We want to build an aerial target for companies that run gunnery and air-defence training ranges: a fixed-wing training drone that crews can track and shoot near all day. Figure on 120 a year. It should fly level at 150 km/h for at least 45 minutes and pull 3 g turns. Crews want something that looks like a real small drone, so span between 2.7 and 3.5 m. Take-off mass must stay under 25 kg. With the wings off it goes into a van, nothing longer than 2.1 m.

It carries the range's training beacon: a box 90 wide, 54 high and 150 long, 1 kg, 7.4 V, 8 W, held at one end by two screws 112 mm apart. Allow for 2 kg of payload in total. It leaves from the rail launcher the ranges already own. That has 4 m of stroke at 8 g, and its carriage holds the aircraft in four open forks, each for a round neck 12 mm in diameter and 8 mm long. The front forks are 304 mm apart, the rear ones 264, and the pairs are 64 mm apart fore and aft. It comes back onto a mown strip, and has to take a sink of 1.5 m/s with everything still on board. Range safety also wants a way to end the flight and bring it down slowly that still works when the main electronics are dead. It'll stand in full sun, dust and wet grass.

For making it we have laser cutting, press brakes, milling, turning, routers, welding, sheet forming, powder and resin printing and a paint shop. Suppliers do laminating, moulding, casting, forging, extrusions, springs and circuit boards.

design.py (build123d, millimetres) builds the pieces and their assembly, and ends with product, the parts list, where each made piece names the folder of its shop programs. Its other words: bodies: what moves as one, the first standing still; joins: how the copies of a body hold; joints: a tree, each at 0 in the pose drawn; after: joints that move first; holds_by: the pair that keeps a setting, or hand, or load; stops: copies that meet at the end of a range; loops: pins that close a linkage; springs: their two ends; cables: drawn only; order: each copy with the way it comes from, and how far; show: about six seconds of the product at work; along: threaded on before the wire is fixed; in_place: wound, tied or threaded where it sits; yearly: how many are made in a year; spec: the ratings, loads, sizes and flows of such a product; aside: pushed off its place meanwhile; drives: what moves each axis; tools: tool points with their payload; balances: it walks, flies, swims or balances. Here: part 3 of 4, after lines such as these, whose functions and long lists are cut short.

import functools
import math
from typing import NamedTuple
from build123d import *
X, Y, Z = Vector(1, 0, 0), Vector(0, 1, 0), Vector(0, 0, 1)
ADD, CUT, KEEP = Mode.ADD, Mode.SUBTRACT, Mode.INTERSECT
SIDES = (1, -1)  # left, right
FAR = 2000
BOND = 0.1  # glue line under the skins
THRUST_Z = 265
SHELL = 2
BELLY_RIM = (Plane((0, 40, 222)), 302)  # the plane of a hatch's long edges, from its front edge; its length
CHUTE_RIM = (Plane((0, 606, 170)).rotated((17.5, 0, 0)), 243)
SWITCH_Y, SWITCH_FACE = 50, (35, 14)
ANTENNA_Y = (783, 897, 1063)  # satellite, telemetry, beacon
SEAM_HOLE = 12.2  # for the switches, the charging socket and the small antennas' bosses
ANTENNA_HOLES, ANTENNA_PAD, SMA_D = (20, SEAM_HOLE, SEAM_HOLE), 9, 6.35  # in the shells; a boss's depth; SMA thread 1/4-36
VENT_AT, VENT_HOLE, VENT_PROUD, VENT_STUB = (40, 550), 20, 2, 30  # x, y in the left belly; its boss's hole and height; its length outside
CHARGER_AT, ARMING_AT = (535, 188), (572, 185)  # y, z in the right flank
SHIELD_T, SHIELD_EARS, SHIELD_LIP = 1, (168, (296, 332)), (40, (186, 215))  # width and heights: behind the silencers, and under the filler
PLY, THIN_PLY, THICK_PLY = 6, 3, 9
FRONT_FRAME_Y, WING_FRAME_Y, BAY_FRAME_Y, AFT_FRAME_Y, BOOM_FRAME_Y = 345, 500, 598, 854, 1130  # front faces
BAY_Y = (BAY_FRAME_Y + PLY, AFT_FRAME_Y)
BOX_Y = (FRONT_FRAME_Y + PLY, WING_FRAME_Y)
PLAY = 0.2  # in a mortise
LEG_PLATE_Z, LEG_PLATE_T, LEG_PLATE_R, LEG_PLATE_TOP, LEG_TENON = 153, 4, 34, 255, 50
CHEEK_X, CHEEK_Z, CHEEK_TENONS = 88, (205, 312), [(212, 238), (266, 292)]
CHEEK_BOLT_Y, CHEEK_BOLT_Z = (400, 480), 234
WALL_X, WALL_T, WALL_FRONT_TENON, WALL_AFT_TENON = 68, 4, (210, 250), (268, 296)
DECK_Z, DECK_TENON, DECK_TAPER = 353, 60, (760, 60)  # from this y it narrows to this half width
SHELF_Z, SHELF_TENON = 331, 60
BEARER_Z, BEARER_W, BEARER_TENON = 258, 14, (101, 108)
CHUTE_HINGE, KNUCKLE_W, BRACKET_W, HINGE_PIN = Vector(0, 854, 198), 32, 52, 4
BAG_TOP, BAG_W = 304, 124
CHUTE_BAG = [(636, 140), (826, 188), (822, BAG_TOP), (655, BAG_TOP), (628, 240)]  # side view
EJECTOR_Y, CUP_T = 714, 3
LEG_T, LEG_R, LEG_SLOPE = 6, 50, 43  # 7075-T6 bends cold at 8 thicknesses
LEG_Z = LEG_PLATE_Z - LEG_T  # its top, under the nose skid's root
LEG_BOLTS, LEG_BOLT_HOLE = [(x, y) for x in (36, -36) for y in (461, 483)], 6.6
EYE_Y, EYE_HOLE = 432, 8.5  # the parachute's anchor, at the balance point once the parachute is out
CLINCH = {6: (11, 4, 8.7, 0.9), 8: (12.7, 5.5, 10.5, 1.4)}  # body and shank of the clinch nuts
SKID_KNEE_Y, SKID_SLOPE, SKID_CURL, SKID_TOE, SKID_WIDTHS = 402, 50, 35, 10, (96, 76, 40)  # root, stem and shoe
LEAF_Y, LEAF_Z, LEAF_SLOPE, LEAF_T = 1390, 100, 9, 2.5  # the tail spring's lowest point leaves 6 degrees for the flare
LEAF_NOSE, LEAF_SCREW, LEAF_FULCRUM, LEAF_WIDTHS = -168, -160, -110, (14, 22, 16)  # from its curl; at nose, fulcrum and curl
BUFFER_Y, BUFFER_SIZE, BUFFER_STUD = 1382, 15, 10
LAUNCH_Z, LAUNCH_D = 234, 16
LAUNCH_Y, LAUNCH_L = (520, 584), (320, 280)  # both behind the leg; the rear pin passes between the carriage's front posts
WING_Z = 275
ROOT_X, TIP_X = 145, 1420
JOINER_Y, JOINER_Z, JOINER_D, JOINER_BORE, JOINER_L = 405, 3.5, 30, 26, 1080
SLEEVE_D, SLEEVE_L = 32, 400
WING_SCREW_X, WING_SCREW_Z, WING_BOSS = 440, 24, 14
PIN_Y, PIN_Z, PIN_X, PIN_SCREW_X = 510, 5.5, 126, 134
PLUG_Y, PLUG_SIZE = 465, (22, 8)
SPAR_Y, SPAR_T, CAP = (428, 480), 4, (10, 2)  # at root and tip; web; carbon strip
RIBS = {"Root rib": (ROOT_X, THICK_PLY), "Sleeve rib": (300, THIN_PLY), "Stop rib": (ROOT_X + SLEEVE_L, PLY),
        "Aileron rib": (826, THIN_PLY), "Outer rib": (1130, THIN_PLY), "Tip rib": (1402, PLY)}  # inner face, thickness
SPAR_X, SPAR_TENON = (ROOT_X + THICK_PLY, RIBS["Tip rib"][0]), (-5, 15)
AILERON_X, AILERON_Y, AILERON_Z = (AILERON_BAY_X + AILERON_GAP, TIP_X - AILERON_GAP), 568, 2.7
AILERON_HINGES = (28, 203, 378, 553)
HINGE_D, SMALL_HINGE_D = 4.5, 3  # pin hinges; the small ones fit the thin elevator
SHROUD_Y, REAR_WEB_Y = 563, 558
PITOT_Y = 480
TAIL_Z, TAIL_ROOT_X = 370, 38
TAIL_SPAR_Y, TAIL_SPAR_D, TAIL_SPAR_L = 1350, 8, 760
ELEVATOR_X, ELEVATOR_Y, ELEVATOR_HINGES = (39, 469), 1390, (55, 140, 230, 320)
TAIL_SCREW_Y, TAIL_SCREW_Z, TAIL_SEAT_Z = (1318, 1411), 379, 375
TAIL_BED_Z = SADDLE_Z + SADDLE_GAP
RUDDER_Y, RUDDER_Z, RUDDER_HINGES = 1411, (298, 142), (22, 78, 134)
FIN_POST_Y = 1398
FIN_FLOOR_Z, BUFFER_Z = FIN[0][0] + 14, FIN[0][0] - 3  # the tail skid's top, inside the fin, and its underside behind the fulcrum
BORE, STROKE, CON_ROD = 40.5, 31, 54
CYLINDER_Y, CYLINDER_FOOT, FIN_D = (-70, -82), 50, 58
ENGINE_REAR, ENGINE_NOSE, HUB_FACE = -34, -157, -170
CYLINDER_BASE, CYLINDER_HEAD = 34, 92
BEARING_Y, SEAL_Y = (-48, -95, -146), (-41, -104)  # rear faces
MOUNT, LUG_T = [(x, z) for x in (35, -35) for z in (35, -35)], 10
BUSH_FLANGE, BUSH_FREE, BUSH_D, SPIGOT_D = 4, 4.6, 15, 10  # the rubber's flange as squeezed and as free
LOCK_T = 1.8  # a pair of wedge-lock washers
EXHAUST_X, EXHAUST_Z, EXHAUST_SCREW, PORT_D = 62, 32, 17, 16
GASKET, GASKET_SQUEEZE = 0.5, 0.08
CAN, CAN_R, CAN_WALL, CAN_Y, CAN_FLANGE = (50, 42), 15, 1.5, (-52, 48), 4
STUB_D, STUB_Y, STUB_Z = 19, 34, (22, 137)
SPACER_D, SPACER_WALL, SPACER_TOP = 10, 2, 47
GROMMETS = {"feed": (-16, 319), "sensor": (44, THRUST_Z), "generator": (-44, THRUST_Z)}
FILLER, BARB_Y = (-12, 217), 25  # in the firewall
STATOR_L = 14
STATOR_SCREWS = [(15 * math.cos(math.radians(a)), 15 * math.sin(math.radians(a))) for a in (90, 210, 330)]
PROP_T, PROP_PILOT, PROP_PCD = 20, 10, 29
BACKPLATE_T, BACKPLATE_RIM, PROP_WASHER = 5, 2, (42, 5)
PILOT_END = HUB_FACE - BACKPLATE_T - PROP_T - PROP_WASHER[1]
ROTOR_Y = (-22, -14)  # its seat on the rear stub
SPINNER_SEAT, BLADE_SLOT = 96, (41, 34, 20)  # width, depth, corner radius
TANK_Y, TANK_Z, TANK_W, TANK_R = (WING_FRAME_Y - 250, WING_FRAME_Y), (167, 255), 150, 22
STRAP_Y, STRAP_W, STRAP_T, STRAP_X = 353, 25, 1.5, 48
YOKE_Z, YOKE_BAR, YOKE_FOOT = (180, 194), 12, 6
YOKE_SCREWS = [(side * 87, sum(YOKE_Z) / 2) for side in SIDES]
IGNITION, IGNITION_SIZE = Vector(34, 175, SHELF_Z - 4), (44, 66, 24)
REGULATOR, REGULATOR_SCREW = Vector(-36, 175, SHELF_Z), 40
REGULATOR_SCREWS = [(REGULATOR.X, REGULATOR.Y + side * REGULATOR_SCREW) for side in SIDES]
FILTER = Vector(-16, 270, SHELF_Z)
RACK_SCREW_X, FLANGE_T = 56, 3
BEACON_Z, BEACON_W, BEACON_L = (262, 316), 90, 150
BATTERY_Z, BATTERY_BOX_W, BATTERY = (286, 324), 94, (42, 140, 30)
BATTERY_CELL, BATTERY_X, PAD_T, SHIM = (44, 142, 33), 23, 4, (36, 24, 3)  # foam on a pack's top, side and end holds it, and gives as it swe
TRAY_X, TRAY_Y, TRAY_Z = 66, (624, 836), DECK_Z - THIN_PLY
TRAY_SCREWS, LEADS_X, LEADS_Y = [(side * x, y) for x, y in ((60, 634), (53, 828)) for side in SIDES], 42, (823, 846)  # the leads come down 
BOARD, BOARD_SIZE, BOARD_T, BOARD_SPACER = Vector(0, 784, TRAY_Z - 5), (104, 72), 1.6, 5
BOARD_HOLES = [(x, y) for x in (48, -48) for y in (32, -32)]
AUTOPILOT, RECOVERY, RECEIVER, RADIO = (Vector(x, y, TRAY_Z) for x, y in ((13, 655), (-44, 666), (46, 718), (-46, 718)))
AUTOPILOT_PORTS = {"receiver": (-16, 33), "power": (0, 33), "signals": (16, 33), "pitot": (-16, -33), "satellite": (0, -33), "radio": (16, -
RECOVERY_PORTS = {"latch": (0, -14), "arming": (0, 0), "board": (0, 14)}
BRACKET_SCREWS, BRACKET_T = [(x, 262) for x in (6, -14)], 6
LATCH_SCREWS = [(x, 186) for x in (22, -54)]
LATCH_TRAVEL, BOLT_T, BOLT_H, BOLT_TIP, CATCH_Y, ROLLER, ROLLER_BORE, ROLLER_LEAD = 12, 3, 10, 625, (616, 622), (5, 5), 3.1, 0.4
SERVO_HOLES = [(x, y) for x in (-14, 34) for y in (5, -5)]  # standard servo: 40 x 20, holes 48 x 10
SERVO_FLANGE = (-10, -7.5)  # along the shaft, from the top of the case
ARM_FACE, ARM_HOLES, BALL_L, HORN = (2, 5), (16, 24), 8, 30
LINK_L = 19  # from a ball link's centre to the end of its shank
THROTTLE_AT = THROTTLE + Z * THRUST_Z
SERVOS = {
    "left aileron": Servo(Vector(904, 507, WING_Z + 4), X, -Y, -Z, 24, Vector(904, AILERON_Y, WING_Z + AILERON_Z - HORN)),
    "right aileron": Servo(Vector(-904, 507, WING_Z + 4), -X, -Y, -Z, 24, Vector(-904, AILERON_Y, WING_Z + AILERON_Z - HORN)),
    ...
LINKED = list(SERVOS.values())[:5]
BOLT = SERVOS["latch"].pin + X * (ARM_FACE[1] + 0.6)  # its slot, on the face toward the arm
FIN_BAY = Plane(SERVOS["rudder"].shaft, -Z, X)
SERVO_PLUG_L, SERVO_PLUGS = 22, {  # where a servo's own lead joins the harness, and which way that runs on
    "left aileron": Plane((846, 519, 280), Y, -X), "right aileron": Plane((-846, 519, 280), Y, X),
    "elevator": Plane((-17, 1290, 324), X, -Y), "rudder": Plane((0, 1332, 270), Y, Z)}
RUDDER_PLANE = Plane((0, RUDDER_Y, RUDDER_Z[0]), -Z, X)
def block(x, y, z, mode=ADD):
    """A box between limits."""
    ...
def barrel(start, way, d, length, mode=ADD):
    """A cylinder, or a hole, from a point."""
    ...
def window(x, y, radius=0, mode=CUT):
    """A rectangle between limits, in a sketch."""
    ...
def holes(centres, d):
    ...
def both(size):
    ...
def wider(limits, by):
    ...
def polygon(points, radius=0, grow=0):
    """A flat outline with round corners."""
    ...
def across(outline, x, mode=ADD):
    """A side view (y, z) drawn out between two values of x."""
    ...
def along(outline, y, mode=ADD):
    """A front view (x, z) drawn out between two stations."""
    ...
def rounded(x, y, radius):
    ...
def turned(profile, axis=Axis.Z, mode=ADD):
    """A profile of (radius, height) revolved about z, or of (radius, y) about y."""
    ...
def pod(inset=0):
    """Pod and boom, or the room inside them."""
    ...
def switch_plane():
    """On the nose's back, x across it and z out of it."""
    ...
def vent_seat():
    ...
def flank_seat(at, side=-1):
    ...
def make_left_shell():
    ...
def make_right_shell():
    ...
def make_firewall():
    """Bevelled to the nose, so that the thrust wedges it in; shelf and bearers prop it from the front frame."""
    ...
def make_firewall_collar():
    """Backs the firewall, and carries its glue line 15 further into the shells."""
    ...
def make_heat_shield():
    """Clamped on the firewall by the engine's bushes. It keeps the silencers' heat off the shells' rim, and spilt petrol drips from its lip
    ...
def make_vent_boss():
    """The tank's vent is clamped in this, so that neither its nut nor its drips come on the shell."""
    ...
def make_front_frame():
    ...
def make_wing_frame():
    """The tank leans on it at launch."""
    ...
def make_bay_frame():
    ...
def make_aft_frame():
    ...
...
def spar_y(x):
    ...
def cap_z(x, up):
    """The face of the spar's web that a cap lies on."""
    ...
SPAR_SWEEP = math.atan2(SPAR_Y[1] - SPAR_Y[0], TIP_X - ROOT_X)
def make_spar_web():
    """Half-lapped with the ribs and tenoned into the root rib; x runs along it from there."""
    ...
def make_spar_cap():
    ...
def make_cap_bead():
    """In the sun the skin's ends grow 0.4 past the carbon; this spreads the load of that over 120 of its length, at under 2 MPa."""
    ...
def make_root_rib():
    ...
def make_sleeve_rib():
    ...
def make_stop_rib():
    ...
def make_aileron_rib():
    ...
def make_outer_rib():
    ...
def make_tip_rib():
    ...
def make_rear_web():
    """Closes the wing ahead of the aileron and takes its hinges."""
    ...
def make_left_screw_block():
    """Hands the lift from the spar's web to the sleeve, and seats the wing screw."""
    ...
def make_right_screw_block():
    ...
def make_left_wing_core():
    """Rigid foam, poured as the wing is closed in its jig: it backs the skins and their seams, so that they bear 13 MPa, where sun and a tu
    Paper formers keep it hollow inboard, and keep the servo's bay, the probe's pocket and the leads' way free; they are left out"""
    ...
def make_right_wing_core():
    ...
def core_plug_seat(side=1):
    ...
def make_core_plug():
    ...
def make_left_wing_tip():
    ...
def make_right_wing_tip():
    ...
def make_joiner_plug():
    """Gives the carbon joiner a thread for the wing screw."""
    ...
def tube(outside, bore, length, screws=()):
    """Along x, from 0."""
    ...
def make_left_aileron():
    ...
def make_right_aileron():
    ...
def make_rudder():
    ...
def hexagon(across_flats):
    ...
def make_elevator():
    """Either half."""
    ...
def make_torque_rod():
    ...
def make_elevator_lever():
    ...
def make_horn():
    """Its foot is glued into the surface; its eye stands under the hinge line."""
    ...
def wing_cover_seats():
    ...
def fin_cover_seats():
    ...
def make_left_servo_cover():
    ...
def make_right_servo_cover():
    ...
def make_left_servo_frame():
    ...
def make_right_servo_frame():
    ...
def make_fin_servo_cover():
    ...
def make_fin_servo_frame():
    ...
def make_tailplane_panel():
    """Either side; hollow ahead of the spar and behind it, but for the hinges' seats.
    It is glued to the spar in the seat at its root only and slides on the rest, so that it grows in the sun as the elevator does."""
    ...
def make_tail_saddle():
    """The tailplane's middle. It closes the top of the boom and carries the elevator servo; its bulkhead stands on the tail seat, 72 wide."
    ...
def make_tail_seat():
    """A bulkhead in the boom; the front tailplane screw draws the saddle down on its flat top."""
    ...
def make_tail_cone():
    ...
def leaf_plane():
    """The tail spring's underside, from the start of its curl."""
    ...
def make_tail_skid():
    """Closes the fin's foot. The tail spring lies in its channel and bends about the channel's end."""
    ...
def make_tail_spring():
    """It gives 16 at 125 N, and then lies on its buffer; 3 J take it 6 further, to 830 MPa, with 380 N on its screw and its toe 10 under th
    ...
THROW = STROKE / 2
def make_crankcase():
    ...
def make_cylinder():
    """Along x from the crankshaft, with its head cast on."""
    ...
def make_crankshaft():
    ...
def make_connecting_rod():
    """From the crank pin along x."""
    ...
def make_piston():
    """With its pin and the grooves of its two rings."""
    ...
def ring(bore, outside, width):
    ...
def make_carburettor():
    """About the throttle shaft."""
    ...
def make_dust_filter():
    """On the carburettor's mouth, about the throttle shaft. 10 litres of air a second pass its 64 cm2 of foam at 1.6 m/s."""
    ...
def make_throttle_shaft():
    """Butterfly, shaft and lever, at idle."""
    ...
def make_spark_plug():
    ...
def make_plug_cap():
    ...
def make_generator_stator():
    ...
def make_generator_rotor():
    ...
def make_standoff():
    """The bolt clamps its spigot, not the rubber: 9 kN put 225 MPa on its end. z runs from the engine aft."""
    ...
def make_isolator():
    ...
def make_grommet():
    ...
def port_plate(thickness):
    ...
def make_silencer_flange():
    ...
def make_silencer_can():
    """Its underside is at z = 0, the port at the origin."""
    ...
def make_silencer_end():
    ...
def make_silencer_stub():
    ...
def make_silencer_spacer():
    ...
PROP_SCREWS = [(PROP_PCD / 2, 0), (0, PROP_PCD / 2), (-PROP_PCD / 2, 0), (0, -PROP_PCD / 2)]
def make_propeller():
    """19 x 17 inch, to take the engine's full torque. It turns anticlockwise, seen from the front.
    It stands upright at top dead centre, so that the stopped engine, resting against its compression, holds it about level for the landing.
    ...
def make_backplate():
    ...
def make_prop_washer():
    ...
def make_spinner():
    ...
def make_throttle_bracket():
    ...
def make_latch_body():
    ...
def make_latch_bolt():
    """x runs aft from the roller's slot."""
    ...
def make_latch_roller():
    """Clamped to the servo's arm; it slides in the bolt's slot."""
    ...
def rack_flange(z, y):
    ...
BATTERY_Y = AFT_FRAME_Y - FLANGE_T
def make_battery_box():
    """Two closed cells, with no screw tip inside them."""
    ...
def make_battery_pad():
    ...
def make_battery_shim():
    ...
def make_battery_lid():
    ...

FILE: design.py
def make_tray():
    """The units hang under it, so that every socket faces the open bay."""
    with BuildPart() as tray:
        with BuildSketch():
            window((-TRAY_X, TRAY_X), TRAY_Y, 8, ADD)
            window((-LEADS_X, LEADS_X), LEADS_Y, 6)
            holes(TRAY_SCREWS, 4.5)
            holes([(BOARD.X + x, BOARD.Y + y) for x, y in BOARD_HOLES], 3.4)
            holes([(x, BOARD.Y + y) for x in (-28, 0, 28) for y in (-14, 14)], 18)
        extrude(amount=THIN_PLY)
    return tray.part


def make_power_board():
    with BuildPart() as board:
        with BuildSketch():
            Rectangle(*BOARD_SIZE)
            holes(BOARD_HOLES, 3.2)
        extrude(amount=BOARD_T)
    return board.part


def make_tank_pad():
    with BuildPart() as pad:
        extrude(rounded(both(84), (BOX_Y[0] + 4, EYE_Y - 10), 6), amount=TANK_Z[0] - LEG_PLATE_Z - LEG_PLATE_T)
    return pad.part


def make_tank_yoke():
    """Stops the tank forward, from the front frame."""
    inside, front, foot = TANK_W / 2 + 1, TANK_Y[0], FRONT_FRAME_Y - YOKE_FOOT
    with BuildPart() as yoke:
        with BuildSketch(Plane.XY.offset(YOKE_Z[0])):
            window((-inside - 4, inside + 4), (front - YOKE_BAR, FAR), 10, ADD)
            window(wider([x for x, _ in YOKE_SCREWS], 6.5), (foot, FRONT_FRAME_Y), mode=ADD)
            window((-inside, inside), (front, FAR), 8)
            window(both(FAR), (FRONT_FRAME_Y, 2 * FAR))
        extrude(amount=YOKE_Z[1] - YOKE_Z[0])
        for x, z in YOKE_SCREWS:
            barrel((x, foot, z), Y, 4.5, YOKE_FOOT, CUT)
    return yoke.part


@functools.cache
def make_damper_pad():
    """Above the autopilot and the ignition box, which hang from it."""
    with BuildPart() as pad:
        with BuildSketch():
            RectangleRounded(IGNITION_SIZE[0], IGNITION_SIZE[1], 4)
            RectangleRounded(20, 40, 4, mode=CUT)
        extrude(amount=PAD_T)
    return pad.part


# ================================================================ bought units
@functools.cache
def make_servo_case():
    """Standard size; the output axis is z, the top of the case z = 0."""
    with BuildPart() as case:
        extrude(rounded((-10, 30), both(20), 1.5), amount=-37)
        extrude(Plane.XY.offset(SERVO_FLANGE[0]) * rounded((-17.5, 37.5), both(19), 2), amount=SERVO_FLANGE[1] - SERVO_FLANGE[0])
        barrel((0, 0, 0), Z, 13, 1)
        barrel((0, 0, 1), -Z, 6.06, 10, CUT)
        for x, y in SERVO_HOLES:
            barrel((x, y, 0), -Z, 3.2, 12, CUT)
    return case.part


@functools.cache
def make_servo_arm():
    """The output shaft with its aluminium arm."""
    with BuildPart() as arm:
        barrel((0, 0, -8.9), Z, 6, 15.4)
        with BuildSketch(Plane.XY.offset(ARM_FACE[0])):
            Circle(6)
            add(polygon([(0, -5), (ARM_HOLES[1], -3.6), (ARM_HOLES[1], 3.6), (0, 5)]))
            with Locations((ARM_HOLES[1], 0)):
                Circle(3.6)
            holes([(x, 0) for x in ARM_HOLES], 3)
        extrude(amount=ARM_FACE[1] - ARM_FACE[0])
    return arm.part


@functools.cache
def make_link_socket():
    with BuildPart() as socket:
        Cylinder(4.5, 4)
        barrel(X * 3.5, X, 5.4, LINK_L - 3.5)
        Sphere(3.03, mode=CUT)
        barrel(X * LINK_L, -X, 3, 13, CUT)
    return socket.part


@functools.cache
def make_link_ball():
    with BuildPart() as ball:
        Sphere(3)
        Cylinder(2.1, BALL_L)
        Cylinder(1.53, BALL_L, mode=CUT)
    return ball.part


def knuckle_depth(d):
    return 0.7 * d + 0.4


@functools.cache
def hinge_leaf(d):
    """A pin hinge's fixed half: x is the hinge line."""
    with BuildPart() as leaf:
        barrel(Y * -d, -Y, d, 24 - d)
        block(both(0.6 * d), (-d - 1, 0), both(0.8 * d))
        barrel(X * -0.3 * d, X, 1.4 * d, 0.6 * d)
        barrel(X * -0.3 * d, X, d / 2 + 0.06, 0.6 * d, CUT)
    return leaf.part


@functools.cache
def hinge_fork(d):
    with BuildPart() as fork:
        barrel(X * -0.75 * d, X, 1.4 * d, 1.5 * d)
        block(both(1.5 * d), (0, knuckle_depth(d)), both(0.9 * d))
        barrel(Y * 16, -Y, d, 16.2 - knuckle_depth(d))
        barrel(X * (-0.3 * d - 0.05), X, 1.4 * d + 0.2, 0.6 * d + 0.1, CUT)
        barrel(X * -d / 2, X, d / 2, d)
    return fork.part

def make_tank():
    with BuildPart() as room:
        along(rounded(wider(both(TANK_W), -1.5), wider(TANK_Z, -1.5), TANK_R - 1.5), wider(TANK_Y, -1.5))
        fillet(room.faces().filter_by(Axis.Y).edges(), 8.5)
    with BuildPart() as tank:
        along(rounded(both(TANK_W), TANK_Z, TANK_R), TANK_Y)
        fillet(tank.faces().filter_by(Axis.Y).edges(), 10)
        barrel(TANK_NECK, -Y, 30, 8)
        add(room.part, mode=CUT)
        barrel(TANK_NECK + Y * 3, -Y, 25, 12, CUT)
    return tank.part


TANK_NECK = Vector(0, TANK_Y[0], sum(TANK_Z) / 2)
TANK_PIPES = [(0, -6), (6, 4), (-6, 4)]  # feed, vent, filler


def make_tank_stopper():
    """With its three pipes, the pickup and the vent."""
    with BuildPart() as stopper:
        barrel(Y * -8, Y, 25, 11)
        barrel(Y * -8, -Y, 30, 2)
        for x, z in TANK_PIPES:
            barrel((x, -20, z), Y, 4, 30)
        pickup, vent = Vector(0, 215, -28), Vector(0, 30, 34)
        for (x, z), way in zip(TANK_PIPES, (pickup, vent)):
            barrel((x, 8, z), way, 5, way.length)
        barrel(Vector(0, 8, -6) + pickup * 0.96, pickup, 11, 16)
    return stopper.part


def strap(inside):
    with BuildPart() as band:
        with BuildSketch() as section:
            add(inside)
            offset(amount=STRAP_T)
            add(inside, mode=CUT)
        along(section.sketch, (0, STRAP_W))
    return band.part


def make_tank_strap():
    with BuildSketch() as inside:
        add(rounded(both(TANK_W), TANK_Z, TANK_R))
        corner = (TANK_W / 2 - TANK_R * 0.3, TANK_Z[0] + TANK_R * 0.3)
        add(polygon([(-STRAP_X, LEG_PLATE_Z), (STRAP_X, LEG_PLATE_Z), corner, (-corner[0], corner[1])]))
    return strap(inside.sketch)


def make_ignition_strap():
    return strap(rounded(both(IGNITION_SIZE[0]), (-IGNITION_SIZE[2], 4 + PLY), 0))


def case(size, radius=3):
    extrude(rounded(both(size[0]), both(size[1]), radius), amount=size[2])


def sockets(places, top):
    """Keyed sockets in a unit's lid."""
    for x, y in places:
        block((x - 6, x + 6), (y - 2, y + 2), (top - 4, top), CUT)
        block((x - 2, x + 2), (y + 2, y + 3), (top - 4, top), CUT)


def make_ignition_box():
    with BuildPart() as box:
        case(IGNITION_SIZE)
        for x in (-12, 0, 12):
            barrel((x, -IGNITION_SIZE[1] / 2, 12), -Y, 8, 5)
    return box.part


def make_regulator():
    with BuildPart() as regulator:
        extrude(rounded(both(16), both(2 * REGULATOR_SCREW + 10), 4), amount=5)
        case((48, 68, 13))
        for x in range(-21, 22, 6):
            block((x - 1, x + 1), both(64), (13, 22))
        for side in SIDES:
            barrel((0, side * REGULATOR_SCREW, 0), Z, 4.5, 5, CUT)
    return regulator.part


def make_fuel_filter():
    with BuildPart() as body:
        block(both(10), both(12), (-5, 0))
        barrel((0, -13, -9), Y, 12, 26)
        barrel((0, -21, -9), Y, 4, 42)
    return body.part


@functools.cache
def make_battery():
    with BuildPart() as pack:
        along(rounded(both(BATTERY[0]), both(BATTERY[2]), 3), (0, BATTERY[1]))
    return pack.part


def make_beacon():
    with BuildPart() as beacon:
        along(rounded(both(BEACON_W), BEACON_Z, 5), (BAY_Y[0] - BEACON_L, BAY_Y[0]))
        rack_flange(BEACON_Z, BAY_Y[0])
        for x in (-20, 20):
            barrel((x, BAY_Y[0] + FLANGE_T, BEACON_Z[1] - 14), Y, 10, 6)
    return beacon.part


def make_autopilot():
    with BuildPart() as autopilot:
        case((50, 82, 16), 5)
        extrude(Plane.XY.offset(16) * rounded(both(38), both(38), 4), amount=8)
        sockets(AUTOPILOT_PORTS.values(), 16)
    return autopilot.part


def make_receiver():
    with BuildPart() as receiver:
        case((27, 44, 14))
        sockets([(0, -14)], 14)
        barrel((0, 14, 14), Z, 3, 2)
    return receiver.part


def make_radio():
    with BuildPart() as radio:
        case((32, 50, 12))
        sockets([(0, -17)], 12)
        barrel((0, 17, 12), Z, SMA_D, 7)
    return radio.part


def make_recovery_unit():
    with BuildPart() as unit:
        case((26, 44, 20))
        sockets(RECOVERY_PORTS.values(), 20)
    return unit.part


def make_charging_socket():
    """With its cap."""
    with BuildPart() as socket:
        turned([(0, -20), (6, -20), (6, 0), (9, 0), (9, 2), (8, 2), (8, 5), (7, 6), (0, 6)])
    return socket.part


@functools.cache
def make_antenna_socket():
    """Its flange lies under the antenna's boss."""
    with BuildPart() as socket:
        extrude(hexagon(9), amount=-2)
        barrel((0, 0, 0), -Z, 4, 8)
        barrel((0, 0, 0), Z, SMA_D, ANTENNA_PAD + 6)
    return socket.part


def sma_plug():
    barrel((0, 0, 0), Z, SMA_D, 6.5, CUT)


def make_satellite_antenna():
    """With compass, and the whip of the pilot's receiver."""
    with BuildPart() as antenna:
        case((32, 30, 15), 4)
        chamfer(antenna.edges().group_by(Axis.Z)[-1], 2)
        turned([(0, 15), (2.5, 15), (2.5, 24), (1.2, 28), (1.2, 98), (0, 98)])
        barrel((0, 0, 0), -Z, *SATELLITE_STUD)  # its leads leave through it
        block((SATELLITE_FLAT, 10), both(20), (-30, 0), CUT)
    return antenna.part


def make_telemetry_antenna():
    with BuildPart() as antenna:
        turned([(0, 0), (6, 0), (6, 3), (4.5, 3), (4.5, 8), (4, 10), (4, 26), (5.5, 32), (5.5, 88), (3.5, 125), (3, 218), (2, 221), (0, 221)])
        sma_plug()
    return antenna.part


def make_beacon_antenna():
    with BuildPart() as antenna:
        turned([(0, 0), (6, 0), (6, 5), (9, 8), (9, 20), (6, 24), (0, 24)])
        barrel((0, 0, 18), -X, 4, 22)
        sma_plug()
    return antenna.part


def make_stop_switch():
    """Two changeover poles: each has its common terminal in the middle, between that for run and that for stop."""
    with BuildPart() as switch:
        case((*SWITCH_FACE, 2), 1)
        barrel((0, 0, 0), -Z, SEAM_HOLE - 0.2, 14)
        along(polygon([(-12, 2), (12, 2), (12, 5), (0, 3)]), both(10))
        for side in SIDES:
            along(polygon([(side * 5, -2.3), (side * 6.6, -2.3), (side * 5, -10)]), both(3))
            for x in (-3, 0, 3):
                block(wider([x], 0.4), (side * 1, side * 3.8), (-20, -14))
    return switch.part


def make_arming_switch():
    """From its shoulder; the lever must be pulled out before it can be thrown."""
    with BuildPart() as switch:
        block(both(28), both(16), (-20, -2))
        barrel((0, 0, 0), -Z, 16, 2)
        barrel((0, 0, 0), Z, 12, 11)
        barrel((0, 0, 10), (0.2, 0, 1), 5, 15)
        for x in both(16):
            block(wider([x], 0.4), both(5), (-26, -20))
    return switch.part


def make_tail_buffer():
    with BuildPart() as buffer:
        barrel((0, 0, 0), Z, BUFFER_SIZE, BUFFER_SIZE)
        barrel((0, 0, 0), -Z, 4, BUFFER_STUD)
    return buffer.part


def make_pitot():
    """Mast and tube; x from the face of its rib."""
    with BuildPart() as pitot:
        across(rounded(wider((PITOT_Y, PITOT_Y), 8), (-46, 14), 3), (0, 6))
        barrel((3, PITOT_Y, -42), -Y, 5, 48)
        barrel((3, PITOT_Y - 48, -42), Y, 2, 20, CUT)
    return pitot.part


@functools.cache
def make_wing_plug():
    with BuildPart() as plug:
        block((0, 12), both(PLUG_SIZE[0]), both(PLUG_SIZE[1]))
        across(polygon([(-9, -2.5), (9, -2.5), (9, 1), (7.5, 2.5), (-9, 2.5)]), (-6, 0))
    return plug.part


@functools.cache
def make_wing_socket():
    with BuildPart() as socket:
        block((-15, 0), both(PLUG_SIZE[0]), both(PLUG_SIZE[1]))
        across(polygon([(-9.1, -2.6), (9.1, -2.6), (9.1, 1.1), (7.6, 2.6), (-9.1, 2.6)]), (-6.5, 0), CUT)
    return socket.part


def make_parachute():
    """Canopy, lines and 3 m of bridle in their bag; the bridle's last stow locks its mouth."""
    with BuildPart() as bag:
        across(polygon(CHUTE_BAG, 12), both(BAG_W))
        chamfer(bag.faces().filter_by(Axis.X).edges(), 6)
        add(pod(SHELL + BOND), mode=KEEP)
    return bag.part


def make_bridle_eye():
    """Eye bolt DIN 580 M8; its ring stands fore and aft."""
    with BuildPart() as eye:
        turned([(0, 0), (10, 0), (10, 3), (7, 8), (0, 8)])
        with Locations(Plane.YZ.location * Location((0, 18, 0))):
            Torus(13.9, 3.9)
        barrel((0, 0, 0), -Z, 8, 16)
    return eye.part


def bulkhead_fitting():
    """Through its wall along z, with a barb for 3 mm hose."""
    extrude(hexagon(14), amount=-4)
    barrel((0, 0, 0), Z, 10, THICK_PLY + 8)
    barrel((0, 0, 0), Z, 4, BARB_Y)


def make_tank_vent():
    with BuildPart() as vent:
        bulkhead_fitting()
        barrel((0, 0, 0), -Z, 5, VENT_STUB)  # drips fall clear of the skin
        barrel((0, 0, -VENT_STUB), Z, 2.5, BARB_Y + VENT_STUB, CUT)
    return vent.part


def make_filler_valve():
    """Shut by its own spring; the fuelling probe opens it."""
    with BuildPart() as valve:
        bulkhead_fitting()
        barrel((0, 0, 0), -Z, 10, 9)
        barrel((0, 0, -9), Z, 5, 6, CUT)
    return valve.part


@functools.cache
def make_servo_plug():
    """Plug, socket and safety clip, on their lead along z."""
    with BuildPart() as plug:
        extrude(rounded(both(12), both(5.5), 1), amount=SERVO_PLUG_L / 2, both=True)
        Cylinder(1.3, SERVO_PLUG_L, mode=CUT)
    return plug.part


# ---------------------------------------------------------------- standard parts
@functools.cache
def screw(d, length, head, high, key, domed=False):
    with BuildPart() as part:
        top = [(head / 2, high * 0.15), (head * 0.42, high * 0.55), (head * 0.26, high)] if domed else [(head / 2, high * 0.9), (head * 0.45, high)]
        turned([(0, -length), (d * 0.39, -length), (d / 2, d * 0.12 - length), (d / 2, 0), (head / 2, 0), *top, (0, high)])
        extrude(Plane.XY.offset(high) * hexagon(key), amount=-high * 0.55, mode=CUT)
    return part.part


def cap_screw(d, length):
    return screw(d, length, *{3: (5.5, 3, 2.5), 4: (7, 4, 3), 5: (8.5, 5, 4), 6: (10, 6, 5)}[d])


def button_screw(d, length):
    return screw(d, length, *{3: (5.7, 1.65, 2), 4: (7.6, 2.2, 2.5), 5: (9.5, 2.75, 3), 6: (10.5, 3.3, 4), 8: (14, 4.4, 5)}[d], domed=True)


@functools.cache
def make_tapping_screw():
    with BuildPart() as part:
        turned([(0, -9.5), (0.3, -9.5), (1.45, -7.2), (1.45, 0), (2.75, 0), (2.75, 1.4), (1.8, 2.4), (0, 2.4)])
        for size in ((2.8, 0.7), (0.7, 2.8)):
            block(both(size[0]), both(size[1]), (1, 2.4), CUT)
    return part.part


@functools.cache
def stud(d, length):
    """From z = 0 down."""
    with BuildPart() as part:
        barrel((0, 0, 0), -Z, d, length)
    return part.part


@functools.cache
def make_set_screw():
    with BuildPart() as part:
        turned([(0, -16), (1.9, -16), (2.5, -15.4), (2.5, 0), (0, 0)])
        extrude(hexagon(2.5), amount=-3, mode=CUT)
    return part.part


@functools.cache
def dowel(d, length):
    with BuildPart() as part:
        barrel((0, 0, 0), Z, d, length)
        chamfer(part.edges().filter_by(GeomType.CIRCLE), d / 10)
    return part.part


@functools.cache
def nut(d, flats, high, collar=0):
    with BuildPart() as part:
        extrude(hexagon(flats), amount=high)
        if collar:
            barrel((0, 0, high), Z, flats * 0.9, collar)
        barrel((0, 0, 0), Z, d, high + collar, CUT)
    return part.part


@functools.cache
def insert(d, length):
    with BuildPart() as part:
        barrel((0, 0, 0), -Z, d + 1, length)
        barrel((0, 0, 0), -Z, d, length, CUT)
    return part.part


@functools.cache
def tee_nut(d, flange):
    """The flange stands on z = 0, the barrel goes down into the plywood."""
    with BuildPart() as part:
        turned([(d / 2, -d - 1.5), (d / 2 + 0.75, -d - 1.5), (d / 2 + 0.75, 0), (flange / 2, 0), (flange / 2, 1), (d / 2, 1)])
    return part.part


@functools.cache
def clinch_nut(d):
    body, high, shank, deep = CLINCH[d]
    with BuildPart() as part:
        turned([(d / 2, -deep), (shank / 2, -deep), (shank / 2, 0), (body / 2, 0), (body / 2, high), (d / 2, high)])
    return part.part


# ================================================================ places
def on(point, way=Z, x_dir=None):
    """A piece at a point, with its z along way."""
    return Plane(origin=Vector(point), x_dir=x_dir, z_dir=way).location


def at_station(y, thickness=PLY):
    return on((0, y + thickness, 0), -Y, X)


def lengthwise(x, thickness, side, z=0):
    """A plate drawn in side view, with its inner face at x."""
    return on((x if side > 0 else -x - thickness, 0, z), X, Y)


def facing(point, side):
    """As drawn on the left, and turned half round on the right."""
    return Location(Vector(side * point[0], point[1], point[2]), (0, 0, 90 - 90 * side))


def spar_place(side):
    way = Vector(side * math.cos(SPAR_SWEEP), math.sin(SPAR_SWEEP), 0)
    return on(Vector(side * SPAR_X[0], spar_y(SPAR_X[0]), WING_Z) - way.cross(Z) * SPAR_T / 2, way.cross(Z), way)


def cap_place(side, up):
    root, tip = (Vector(side * x, spar_y(x), WING_Z + cap_z(x, up)) for x in SPAR_X)
    way = (tip - root).normalized()
    return on((root + tip) / 2, way.cross(Z * up).cross(way), way)


def on_shaft(y, x=0, z=0):
    return on((x, y, THRUST_Z + z), -Y, Z)


DATUM, WING, ENGINE = Location(), Location((0, 0, WING_Z)), Location((0, 0, THRUST_Z))
CYLINDERS = [(side, Vector(0, y, THRUST_Z)) for side, y in zip(SIDES, CYLINDER_Y)]
PORTS = [centre + Vector(side * EXHAUST_X, 0, EXHAUST_Z + GASKET - GASKET_SQUEEZE) for side, centre in CYLINDERS]
PROP_Y = HUB_FACE - BACKPLATE_T
JOINER = Vector(0, JOINER_Y, WING_Z + JOINER_Z)
HINGE_LINES = {name: Vector(0, y, z) for name, y, z in (("aileron", AILERON_Y, WING_Z + AILERON_Z), ("elevator", ELEVATOR_Y, TAIL_Z))}
HINGES = [*[Location(HINGE_LINES["aileron"] + X * side * (AILERON_X[0] + u)) for side in SIDES for u in AILERON_HINGES],
          *[RUDDER_PLANE.location * Location((u, 0, 0)) for u in RUDDER_HINGES]]
SMALL_HINGES = [Location(HINGE_LINES["elevator"] + X * side * (ELEVATOR_X[0] + u)) for side in SIDES for u in ELEVATOR_HINGES]
HORNS = [on(HINGE_LINES["aileron"] + X * (LINKED[0].eye.X + ARM_FACE[0]), X, Y), on(HINGE_LINES["aileron"] + X * (LINKED[1].eye.X - ARM_FACE[1]), X, Y),
         on((0, RUDDER_Y, LINKED[3].eye.Z - ARM_FACE[0]), -Z, Y)]
LINKS = [on(ball, servo.axis, other - ball) for servo in LINKED for ball, other in (servo.balls, servo.balls[::-1])]
RODS = [on(sum(servo.balls, Vector()) / 2 + (way := (servo.eye - servo.pin).normalized()) * servo.rod / 2, way) for servo in LINKED]
LINK_TOP = ARM_FACE[1] + BALL_L
COVER_SEATS = [*[on(Vector(side * p.X, p.Y, p.Z) + servo.shaft, -Z) for side, servo in zip(SIDES, LINKED) for p in wing_cover_seats()],
               *[on(FIN_BAY.from_local_coords(p), -X) for p in fin_cover_seats()]]
BEACON_SCREWS = [(side * RACK_SCREW_X, sum(BEACON_Z) / 2) for side in SIDES]
BATTERY_SCREWS = [(side * RACK_SCREW_X, sum(BATTERY_Z) / 2) for side in SIDES]
TEE_NUTS = [*[on((x, 0, z), -Y) for x, z in BRACKET_SCREWS], *[on((x, BAY_FRAME_Y, z), -Y) for x, z in LATCH_SCREWS + BEACON_SCREWS],
            *[on((x, AFT_FRAME_Y + PLY, z), Y) for x, z in BATTERY_SCREWS], *[on((x, y, DECK_Z + PLY)) for x, y in TRAY_SCREWS],
            *[on((x, y, SHELF_Z + PLY)) for x, y in REGULATOR_SCREWS], *[on((x, FRONT_FRAME_Y + PLY, z), Y) for x, z in YOKE_SCREWS]]
CHEEK_BOLTS = [on((side * (CHEEK_X + PLY), y, CHEEK_BOLT_Z), X * side) for side in SIDES for y in CHEEK_BOLT_Y]
LEAF_SEAT, BUFFER_SEAT = leaf_plane().location * on((LEAF_SCREW, 0, 0), -Z), on((0, BUFFER_Y, BUFFER_Z), -Z)
VENT = Plane(vent_seat()[0] + vent_seat()[1] * VENT_PROUD, z_dir=-vent_seat()[1])
CHARGER = Plane(flank_seat(CHARGER_AT)[0], z_dir=flank_seat(CHARGER_AT)[1])
ARMING = Plane(flank_seat(ARMING_AT)[0], Z.cross(flank_seat(ARMING_AT)[1]), flank_seat(ARMING_AT)[1])
ARMING_SEAT = SHELL + 0.5  # the switch's shoulder bears on the curved shell at its rim
PACKS = [Vector(side * (BATTERY_X - (BATTERY_CELL[0] - BATTERY[0]) / 2), BATTERY_Y, (sum(BATTERY_Z) - BATTERY_CELL[2] + BATTERY[2]) / 2) for side in SIDES]
SHIMS = [place for at, side in zip(PACKS, SIDES) for place in (on(at + Vector(side * BATTERY[0], BATTERY[1], 0) / 2, X * side, Y), on(at + Y * BATTERY[1], Y, X))]
UNITS = {"board": on(BOARD, -Z, -X), "autopilot": on(AUTOPILOT - Z * PAD_T, -Z, Y), "recovery": on(RECOVERY, -Z, -X), "receiver": on(RECEIVER, -Z, -X), "radio": on(RADIO, -Z, -X)}
EJECTOR_ENDS = [Vector(0, EJECTOR_Y, z) for z in (TRAY_Z - CUP_T, BAG_TOP + CUP_T)]
BOARD_POSTS = [BOARD + Vector(x, y, 0) for x, y in BOARD_HOLES]
PIN_TOP = WING_Z + PIN_Z + 4

if __name__ == "__main__":
    assembly = Compound(children=[
        DATUM * make_left_shell(),  # Left shell-1
        DATUM * make_right_shell(),  # Right shell-1
        DATUM * make_firewall(),  # Firewall-1
        DATUM * make_firewall_collar(),  # Firewall collar-1
        at_station(-SHIELD_T, SHIELD_T) * make_heat_shield(),  # Heat shield-1
        DATUM * make_vent_boss(),  # Vent boss-1
        at_station(FRONT_FRAME_Y) * make_front_frame(),  # Front frame-1
        at_station(WING_FRAME_Y) * make_wing_frame(),  # Wing frame-1
        at_station(BAY_FRAME_Y) * make_bay_frame(),  # Bay frame-1
        at_station(AFT_FRAME_Y) * make_aft_frame(),  # Aft frame-1
        at_station(BOOM_FRAME_Y, THIN_PLY) * make_boom_frame(),  # Boom frame-1
        on((0, 0, LEG_PLATE_Z), Z, X) * make_leg_plate(),  # Leg plate-1
        *[lengthwise(CHEEK_X, PLY, side) * make_cheek() for side in SIDES],  # Cheek
        *[lengthwise(WALL_X, WALL_T, side) * make_bay_wall() for side in SIDES],  # Bay wall
        on((0, 0, DECK_Z), Z, X) * make_deck(),  # Deck-1
        on((0, 0, SHELF_Z), Z, X) * make_nose_shelf(),  # Nose shelf-1
        *[on((0, 0, BEARER_Z + PLY * (side < 0)), Z * side, X * side) * make_nose_bearer() for side in SIDES],  # Nose bearer
        on((0, FIN_POST_Y - PLY, RUDDER_Z[0]), Y, -Z) * make_fin_post(),  # Fin post-1
        DATUM * make_front_sill(),  # Front sill-1
        DATUM * make_rear_sill(),  # Rear sill-1
        DATUM * make_left_side_sill(),  # Left side sill-1
        DATUM * make_right_side_sill(),  # Right side sill-1
        DATUM * make_spine_strip(),  # Spine strip-1
        DATUM * make_belly_strip(),  # Belly strip-1
        DATUM * make_keel_strip(),  # Keel strip-1
        DATUM * make_fin_strip(),  # Fin strip-1
        DATUM * make_satellite_boss(),  # Satellite boss-1
        DATUM * make_telemetry_boss(),  # Telemetry boss-1
        DATUM * make_beacon_boss(),  # Beacon boss-1
        DATUM * make_left_lead_bezel(),  # Left lead bezel-1
        DATUM * make_right_lead_bezel(),  # Right lead bezel-1
        *[place * tee_nut(4, 15) for place in TEE_NUTS],  # Tee nut
        BELLY_RIM[0].location * make_belly_hatch(),  # Belly hatch-1
        *[on(at - out * (SHELL + 0.3), out) * insert(4, 8) for at, out in belly_screws()],  # Sill insert
        *[on(at, out) * ring(4.2, 9, 1) for at, out in belly_screws()],  # Hatch washer
        *[on(at + out * 0.8, out) * button_screw(4, 12) for at, out in belly_screws()],  # Hatch screw
        CHUTE_RIM[0].location * make_chute_hatch(),  # Parachute hatch-1
        DATUM * make_hatch_catch(),  # Hatch catch-1
        DATUM * make_hatch_knuckle(),  # Hatch knuckle-1
        DATUM * make_hinge_bracket(),  # Hinge bracket-1
        on(CHUTE_HINGE + X * BRACKET_W / 2, X) * cap_screw(HINGE_PIN, 60),  # Hinge bolt-1
        on(CHUTE_HINGE - X * BRACKET_W / 2, -X) * nut(HINGE_PIN, 7, 3.2, 1.8),  # Hinge nut-1
        DATUM * make_parachute(),  # Parachute-1
        *[on(end + Z * way * CUP_T, Z * -way) * make_ejector_cup() for end, way in zip(EJECTOR_ENDS, SIDES)],  # Ejector cup
        Location(EJECTOR_ENDS[1]) * make_ejector_spring(),  # Ejector spring-1
        DATUM * make_leg(),  # Leg-1
        on((0, SKID_KNEE_Y, 0), Z, -Y) * make_nose_skid(),  # Nose skid-1
        *[on((x, y, LEG_PLATE_Z + LEG_PLATE_T)) * clinch_nut(6) for x, y in LEG_BOLTS],  # Leg nut
        *[on((x, y, LEG_Z - LEG_T), -Z) * cap_screw(6, 20) for x, y in LEG_BOLTS],  # Leg bolt
        on((0, EYE_Y, LEG_Z), -Z, X) * make_bridle_eye(),  # Bridle eye-1
        on((0, EYE_Y, LEG_PLATE_Z + LEG_PLATE_T)) * clinch_nut(8),  # Eye nut-1
        *[place * on(Z * -(PLY + BOND + LEG_PLATE_T), -Z) * clinch_nut(6) for place in CHEEK_BOLTS],  # Cheek nut
        *[place * ring(6.4, 18, 1.6) for place in CHEEK_BOLTS],  # Cheek washer
        *[place * on(Z * 1.6) * button_screw(6, 16) for place in CHEEK_BOLTS],  # Cheek bolt
        on((0, LAUNCH_Y[0], LAUNCH_Z), X) * make_long_launch_pin(),  # Long launch pin-1
        on((0, LAUNCH_Y[1], LAUNCH_Z), X) * make_launch_pin(),  # Launch pin-1

        WING * make_left_root_fairing(),  # Left root fairing-1
        WING * make_right_root_fairing(),  # Right root fairing-1
        Location(JOINER - X * ROOT_X) * tube(SLEEVE_D, JOINER_D + PLAY, 2 * ROOT_X),  # Fuselage sleeve-1
        Location(JOINER - X * JOINER_L / 2) * tube(JOINER_D, JOINER_BORE, JOINER_L, (JOINER_L / 2 - WING_SCREW_X, JOINER_L / 2 + WING_SCREW_X)),  # Joiner-1
        *[on(JOINER + X * side * WING_SCREW_X, X, Z) * make_joiner_plug() for side in SIDES],  # Joiner plug
        *[on((side * WING_SCREW_X, JOINER_Y, WING_Z + WING_SCREW_Z)) * ring(6.4, 12, 1.6) for side in SIDES],  # Wing washer
        *[on((side * WING_SCREW_X, JOINER_Y, WING_Z + WING_SCREW_Z + 1.6)) * button_screw(6, 25) for side in SIDES],  # Wing screw
        *[on((side * PIN_SCREW_X, PIN_Y, PIN_TOP + 13)) * insert(5, 8) for side in SIDES],  # Root insert
        *[on((side * PIN_SCREW_X, PIN_Y, PIN_TOP + 16)) * make_set_screw() for side in SIDES],  # Pin screw
        *[facing((ROOT_X, PLUG_Y, WING_Z + PIN_Z), side) * make_wing_socket() for side in SIDES],  # Wing socket
        WING * make_left_upper_skin(),  # Left upper skin-1
        WING * make_left_lower_skin(),  # Left lower skin-1
        WING * make_right_upper_skin(),  # Right upper skin-1
        WING * make_right_lower_skin(),  # Right lower skin-1
        WING * make_left_wing_core(),  # Left wing core-1
        WING * make_right_wing_core(),  # Right wing core-1
        *[WING * core_plug_seat(side).location * make_core_plug() for side in SIDES],  # Core plug
        WING * make_left_wing_tip(),  # Left wing tip-1
        WING * make_right_wing_tip(),  # Right wing tip-1
        *[spar_place(side) * make_spar_web() for side in SIDES],  # Spar web
        *[cap_place(side, up) * make_spar_cap() for up in SIDES for side in SIDES],  # Spar cap
        *[cap_place(side, up) * make_cap_bead() for up in SIDES for side in SIDES],  # Cap bead
        *[lengthwise(*RIBS["Root rib"], side, WING_Z) * make_root_rib() for side in SIDES],  # Root rib
        *[lengthwise(*RIBS["Sleeve rib"], side, WING_Z) * make_sleeve_rib() for side in SIDES],  # Sleeve rib
        *[lengthwise(*RIBS["Stop rib"], side, WING_Z) * make_stop_rib() for side in SIDES],  # Stop rib
        *[lengthwise(*RIBS["Aileron rib"], side, WING_Z) * make_aileron_rib() for side in SIDES],  # Aileron rib
        *[lengthwise(*RIBS["Outer rib"], side, WING_Z) * make_outer_rib() for side in SIDES],  # Outer rib
        *[lengthwise(*RIBS["Tip rib"], side, WING_Z) * make_tip_rib() for side in SIDES],  # Tip rib
        *[on((0, REAR_WEB_Y - PLY * (side < 0), WING_Z), -Y * side, X * side) * make_rear_web() for side in SIDES],  # Rear web
        WING * make_left_screw_block(),  # Left screw block-1
        WING * make_right_screw_block(),  # Right screw block-1
        *[facing((ROOT_X, JOINER.Y, JOINER.Z), side) * tube(SLEEVE_D, JOINER_D + PLAY, SLEEVE_L, (WING_SCREW_X - ROOT_X,)) for side in SIDES],  # Wing sleeve
        *[on((side * PIN_X, PIN_Y, WING_Z + PIN_Z), X * side) * dowel(8, 30) for side in SIDES],  # Wing pin
        *[facing((ROOT_X, PLUG_Y, WING_Z + PIN_Z), side) * make_wing_plug() for side in SIDES],  # Wing plug
        Location((sum(RIBS["Stop rib"]), 0, WING_Z)) * make_pitot(),  # Pitot probe-1
        Location(HINGE_LINES["aileron"] + X * AILERON_X[0]) * make_left_aileron(),  # Left aileron-1
        Location(HINGE_LINES["aileron"] - X * AILERON_X[0]) * make_right_aileron(),  # Right aileron-1

        DATUM * make_tail_seat(),  # Tail seat-1
        DATUM * make_tail_cone(),  # Tail cone-1
        DATUM * make_tail_skid(),  # Tail skid-1
        leaf_plane().location * make_tail_spring(),  # Tail spring-1
        LEAF_SEAT * on(Z * -LEAF_T) * insert(5, 9.5),  # Skid insert-1
        LEAF_SEAT * button_screw(5, 12),  # Skid screw-1
        BUFFER_SEAT * insert(4, 8),  # Buffer insert-1
        BUFFER_SEAT * make_tail_buffer(),  # Tail buffer-1
        DATUM * make_tail_saddle(),  # Tail saddle-1
        *[Location((0, 0, TAIL_Z), (0, 90 - 90 * side, 0)) * make_tailplane_panel() for side in SIDES],  # Tailplane panel
        Location((-TAIL_SPAR_L / 2, TAIL_SPAR_Y, TAIL_Z)) * tube(TAIL_SPAR_D, 6, TAIL_SPAR_L),  # Tail spar-1

        *[on((0, y, z)) * insert(5, 9.5) for y, z in zip(TAIL_SCREW_Y, (TAIL_BED_Z, TAIL_SEAT_Z))],  # Tail insert
        on((0, TAIL_SCREW_Y[0], TAIL_SCREW_Z)) * button_screw(5, 50),  # Long tail screw-1
        on((0, TAIL_SCREW_Y[1], TAIL_SCREW_Z)) * button_screw(5, 16),  # Tail screw-1
        *[Location(HINGE_LINES["elevator"] + X * side * ELEVATOR_X[0], (0, 90 - 90 * side, 0)) * make_elevator() for side in SIDES],  # Elevator
        Location(HINGE_LINES["elevator"]) * make_torque_rod(),  # Torque rod-1
        on(HINGE_LINES["elevator"] + X * (LINKED[2].eye.X + ARM_FACE[0]), X, Y) * make_elevator_lever(),  # Elevator lever-1
        RUDDER_PLANE.location * make_rudder(),  # Rudder-1

        *[place * hinge_leaf(HINGE_D) for place in HINGES],  # Hinge leaf
        *[place * hinge_fork(HINGE_D) for place in HINGES],  # Hinge fork
        *[place * hinge_leaf(SMALL_HINGE_D) for place in SMALL_HINGES],  # Small hinge leaf
        *[place * hinge_fork(SMALL_HINGE_D) for place in SMALL_HINGES],  # Small hinge fork
        *[place * make_horn() for place in HORNS],  # Horn
        *[servo.place * make_servo_case() for servo in SERVOS.values()],  # Servo
        *[on(servo.shaft, servo.axis, servo.arm) * make_servo_arm() for servo in SERVOS.values()],  # Servo arm
        *[servo.place * Location((x, y, SERVO_FLANGE[1])) * make_tapping_screw() for servo in SERVOS.values() for x, y in SERVO_HOLES],  # Servo screw
        *[plane.location * make_servo_plug() for plane in SERVO_PLUGS.values()],  # Servo plug
        Location(LINKED[0].shaft) * make_left_servo_cover(),  # Left servo cover-1
        Location(LINKED[1].shaft) * make_right_servo_cover(),  # Right servo cover-1
        FIN_BAY.location * make_fin_servo_cover(),  # Fin servo cover-1
        Location(LINKED[0].shaft) * make_left_servo_frame(),  # Left servo frame-1
        Location(LINKED[1].shaft) * make_right_servo_frame(),  # Right servo frame-1
        FIN_BAY.location * make_fin_servo_frame(),  # Fin servo frame-1
        *[place * make_tapping_screw() for place in COVER_SEATS],  # Cover screw
        *[place * make_link_socket() for place in LINKS],  # Link socket
        *[place * make_link_ball() for place in LINKS],  # Link ball
        *[place * on((LINK_L, 0, 0), X, Y) * nut(3, 5.5, 1.5) for place in LINKS],  # Link nut
        *[place * stud(3, LINKED[0].rod) for place in RODS[:2]],  # Aileron pushrod
        RODS[2] * stud(3, LINKED[2].rod),  # Elevator pushrod-1
        RODS[3] * stud(3, LINKED[3].rod),  # Rudder pushrod-1
        RODS[4] * stud(3, LINKED[4].rod),  # Throttle pushrod-1
        *[on(servo.pin + servo.axis * LINK_TOP, servo.axis) * button_screw(3, 12) for servo in LINKED],  # Arm screw
        on(LINKED[4].eye + X * LINK_TOP, X) * button_screw(3, 12),  # Arm screw-6
        *[on(servo.eye + servo.axis * LINK_TOP, servo.axis) * button_screw(3, 16) for servo in LINKED[:4]],  # Horn screw
        *[on(servo.eye + servo.axis * ARM_FACE[0], -servo.axis) * nut(3, 5.5, 2.4, 1.6) for servo in LINKED[:4]],  # Horn nut
        DATUM * make_throttle_bracket(),  # Throttle bracket-1
        *[on((x, THICK_PLY + BRACKET_T, z), Y) * button_screw(4, 16) for x, z in BRACKET_SCREWS],  # Bracket screw
        DATUM * make_latch_body(),  # Latch body-1
        on(BOLT, X, Y) * make_latch_bolt(),  # Latch bolt-1
        on(SERVOS["latch"].pin + X * ARM_FACE[1], X) * make_latch_roller(),  # Latch roller-1
        on(SERVOS["latch"].pin + X * (ARM_FACE[1] + ROLLER[1]), X) * button_screw(3, 8),  # Roller screw-1
        *[on((x, BAY_Y[0] + FLANGE_T, z), Y) * button_screw(4, 10) for x, z in LATCH_SCREWS + BEACON_SCREWS],  # Rack screw

        ENGINE * make_crankcase(),  # Crankcase-1
        *[facing(tuple(centre), side) * make_cylinder() for side, centre in CYLINDERS],  # Cylinder
        ENGINE * make_crankshaft(),  # Crankshaft-1
        *[facing((THROW, centre.Y, centre.Z), side) * make_connecting_rod() for side, centre in CYLINDERS],  # Connecting rod
        *[facing((THROW + CON_ROD, centre.Y, centre.Z), side) * make_piston() for side, centre in CYLINDERS],  # Piston
        *[on_shaft(y) * ring(15.04, 32, 9) for y in BEARING_Y],  # Main bearing
        *[on_shaft(y) * ring(15.04, 26, 7) for y in SEAL_Y],  # Shaft seal
        Location(THROTTLE_AT) * make_carburettor(),  # Carburettor-1
        Location(THROTTLE_AT) * make_throttle_shaft(),  # Throttle shaft-1
        Location(THROTTLE_AT) * make_dust_filter(),  # Dust filter-1
        *[on(centre + X * side * CYLINDER_HEAD, X * side, Y) * make_spark_plug() for side, centre in CYLINDERS],  # Spark plug
        *[on(centre + X * side * CYLINDER_HEAD, X * side, Y) * make_plug_cap() for side, centre in CYLINDERS],  # Plug cap
        ENGINE * make_generator_stator(),  # Generator stator-1
        ENGINE * make_generator_rotor(),  # Generator rotor-1
        *[on((x, ENGINE_REAR + STATOR_L, THRUST_Z + z), Y) * button_screw(4, 20) for x, z in STATOR_SCREWS],  # Stator screw
        on((0, ROTOR_Y[1], THRUST_Z), Y) * nut(8, 13, 6.8, 2.4),  # Rotor nut-1
        *[on((x, ENGINE_REAR, THRUST_Z + z), Y) * make_standoff() for x, z in MOUNT],  # Standoff
        *[on((x, y, THRUST_Z + z), way) * make_isolator() for y, way in ((-SHIELD_T, -Y), (THICK_PLY, Y)) for x, z in MOUNT],  # Isolator
        *[on((x, THICK_PLY + BUSH_FLANGE, THRUST_Z + z), Y) * ring(6.4, 18, 1.6) for x, z in MOUNT],  # Mount washer
        *[on((x, THICK_PLY + BUSH_FLANGE + 1.6, THRUST_Z + z), Y) * cap_screw(6, 70) for x, z in MOUNT],  # Mount bolt
        *[on((x, ENGINE_REAR - LUG_T, THRUST_Z + z), -Y) * nut(6, 10, 5.2, 1.8) for x, z in MOUNT],  # Mount nut
        *[on((x, 0, z), Y) * make_grommet() for x, z in GROMMETS.values()],  # Grommet
        VENT.location * make_tank_vent(),  # Tank vent-1
        on((FILLER[0], -SHIELD_T, FILLER[1]), Y) * make_filler_valve(),  # Filler valve-1
        VENT.offset(THICK_PLY).location * nut(10, 16, 5),  # Bulkhead nut-1
        on((FILLER[0], THICK_PLY, FILLER[1]), Y) * nut(10, 16, 5),  # Bulkhead nut-2
        *[Location(port - Z * (GASKET - GASKET_SQUEEZE / 2)) * port_plate(GASKET) for port in PORTS],  # Exhaust gasket
        *[Location(port) * make_silencer_flange() for port in PORTS],  # Silencer flange
        *[Location(port + Z * CAN_FLANGE) * make_silencer_can() for port in PORTS],  # Silencer can
        *[on(port + Vector(0, y, CAN_FLANGE), -Y, X) * make_silencer_end() for port in PORTS for y in (CAN_Y[0], CAN_Y[1] + CAN_WALL)],  # Silencer end
        *[on(port + Vector(0, STUB_Y, STUB_Z[0]), X, Z) * make_silencer_stub() for port in PORTS],  # Silencer stub
        *[on(port + Vector(0, y, CAN_FLANGE), X, Z) * make_silencer_spacer() for port in PORTS for y in both(2 * EXHAUST_SCREW)],  # Silencer spacer
        *[on(port + Vector(0, y, SPACER_TOP)) * ring(5.4, 9, LOCK_T) for port in PORTS for y in both(2 * EXHAUST_SCREW)],  # Silencer lock washer
        *[on(port + Vector(0, y, SPACER_TOP + LOCK_T)) * cap_screw(5, 60) for port in PORTS for y in both(2 * EXHAUST_SCREW)],  # Silencer screw
        on_shaft(HUB_FACE) * make_backplate(),  # Backplate-1
        on_shaft(PROP_Y) * make_propeller(),  # Propeller-1
        on_shaft(PROP_Y - PROP_T) * make_prop_washer(),  # Propeller washer-1
        *[on_shaft(PILOT_END, x, z) * ring(5.4, 9, LOCK_T) for x, z in PROP_SCREWS],  # Propeller lock washer
        *[on_shaft(PILOT_END - LOCK_T, x, z) * cap_screw(5, 40) for x, z in PROP_SCREWS],  # Propeller screw
        on_shaft(HUB_FACE - BACKPLATE_RIM) * make_spinner(),  # Spinner-1
        on_shaft(HUB_FACE - BACKPLATE_RIM - SPINNER_SEAT) * cap_screw(5, 80),  # Spinner screw-1

        DATUM * make_tank(),  # Tank-1
        Location(TANK_NECK) * make_tank_stopper(),  # Tank stopper-1
        Location((0, 0, LEG_PLATE_Z + LEG_PLATE_T)) * make_tank_pad(),  # Tank pad-1
        Location((0, STRAP_Y, 0)) * make_tank_strap(),  # Tank strap-1
        DATUM * make_tank_yoke(),  # Tank yoke-1
        *[on((x, FRONT_FRAME_Y - YOKE_FOOT, z), -Y) * button_screw(4, 12) for x, z in YOKE_SCREWS],  # Yoke screw
        Location(FILTER) * make_fuel_filter(),  # Fuel filter-1
        *[place * make_damper_pad() for place in (Location(IGNITION), on(AUTOPILOT, -Z, Y))],  # Damper pad
        on(IGNITION, -Z, -X) * make_ignition_box(),  # Ignition box-1
        Location(IGNITION - Y * STRAP_W / 2) * make_ignition_strap(),  # Ignition strap-1
        on(REGULATOR, -Z, -X) * make_regulator(),  # Regulator-1
        *[on((x, y, SHELF_Z - 5), -Z) * button_screw(4, 12) for x, y in REGULATOR_SCREWS],  # Regulator screw
        switch_plane().location * make_stop_switch(),  # Stop switch-1
        CHARGER.location * make_charging_socket(),  # Charging socket-1
        ARMING.offset(-ARMING_SEAT).location * make_arming_switch(),  # Arming switch-1
        ARMING.location * nut(12, 18, 6),  # Switch nut-1
        DATUM * make_beacon(),  # Beacon-1
        DATUM * make_battery_box(),  # Battery box-1
        *[Location(at) * make_battery() for at in PACKS],  # Battery
        *[Location(at + Z * BATTERY[2] / 2) * make_battery_pad() for at in PACKS],  # Battery pad
        *[place * make_battery_shim() for place in SHIMS],  # Battery shim
        on((0, BATTERY_Y, sum(BATTERY_Z) / 2), -Y, X) * make_battery_lid(),  # Battery lid-1
        *[on((x, BATTERY_Y - THIN_PLY, z), -Y) * button_screw(4, 12) for x, z in BATTERY_SCREWS],  # Battery screw
        Location((0, 0, TRAY_Z)) * make_tray(),  # Tray-1
        *[on((x, y, TRAY_Z), -Z) * button_screw(4, 10) for x, y in TRAY_SCREWS],  # Tray screw
        UNITS["board"] * make_power_board(),  # Power board-1
        *[on(at) * ring(3.2, 6, BOARD_SPACER) for at in BOARD_POSTS],  # Board spacer
        *[on(at - Z * BOARD_T, -Z) * button_screw(3, 16) for at in BOARD_POSTS],  # Board screw
        *[on(at + Z * (BOARD_SPACER + THIN_PLY)) * nut(3, 5.5, 2.4, 1.6) for at in BOARD_POSTS],  # Board nut
        UNITS["autopilot"] * make_autopilot(),  # Autopilot-1
        UNITS["recovery"] * make_recovery_unit(),  # Recovery unit-1
        UNITS["receiver"] * make_receiver(),  # Receiver-1
        UNITS["radio"] * make_radio(),  # Telemetry radio-1
        *[on(antenna_seat(y) - Z * ANTENNA_PAD) * make_antenna_socket() for y in ANTENNA_Y[1:]],  # Antenna socket
        on(antenna_seat(ANTENNA_Y[0]) - Z * ANTENNA_PAD, -Z) * nut(12, 18, 6),  # Antenna nut-1
        Location(antenna_seat(ANTENNA_Y[0])) * make_satellite_antenna(),  # Satellite antenna-1
        Location(antenna_seat(ANTENNA_Y[1])) * make_telemetry_antenna(),  # Telemetry antenna-1
        Location(antenna_seat(ANTENNA_Y[2])) * make_beacon_antenna(),  # Beacon antenna-1
    ])


# ================================================================ product
ORANGE = "#fb7c62 paint"
ALLOY, SHEET_ALLOY, SPRING_ALLOY = "aluminium 6061-T6", "aluminium 5052-H32", "aluminium 7075-T6"
ENGINE_UNIT = "petrol engine, two-stroke flat twin 80 cc 4.3 kW, with carburettor"
SERVO_UNIT = "digital servo 40 x 20, 7.4 V, 3.3 N m, steel gears"
RIB_NAMES = list(RIBS)


def made(material, finish, *names):
    return {name: {"folder": name.lower().replace(" ", "_"), "material": material, "finish": finish} for name in names}


def bought(name, finish, material, grams, *threads):
    return {"bought": name, "finish": finish, "material": material, "grams": grams, **({"threads": list(threads)} if threads else {})}


def thread(d, start, end, male=False, pitch=None):
    return {"male": male, "d": d, "pitch": pitch or {3: 0.5, 4: 0.7, 5: 0.8, 6: 1, 8: 1.25}[d], "from": list(start), "to": list(end)}


def copies(name, *numbers):
    return [f"{name}-{n}" for n in numbers]


def run(name, first, last):
    return copies(name, *range(first, last + 1))


def one(*names):
    return [f"{name}-1" for name in names]


def joined(how, these, those):
    return [[a, b, how] for a in these for b in those]


def paired(how, these, those):
    return [[a, b, how] for a, b in zip(these, those)]


def put(names, way=None, travel=40):
    return {"put": names, **({"from": list(way), "travel": travel} if way else {})}


def led(names, *path):
    return {"put": names, "path": [list(move) for move in path]}


def group(name, *steps):
    return {"group": name, "steps": list(steps)}
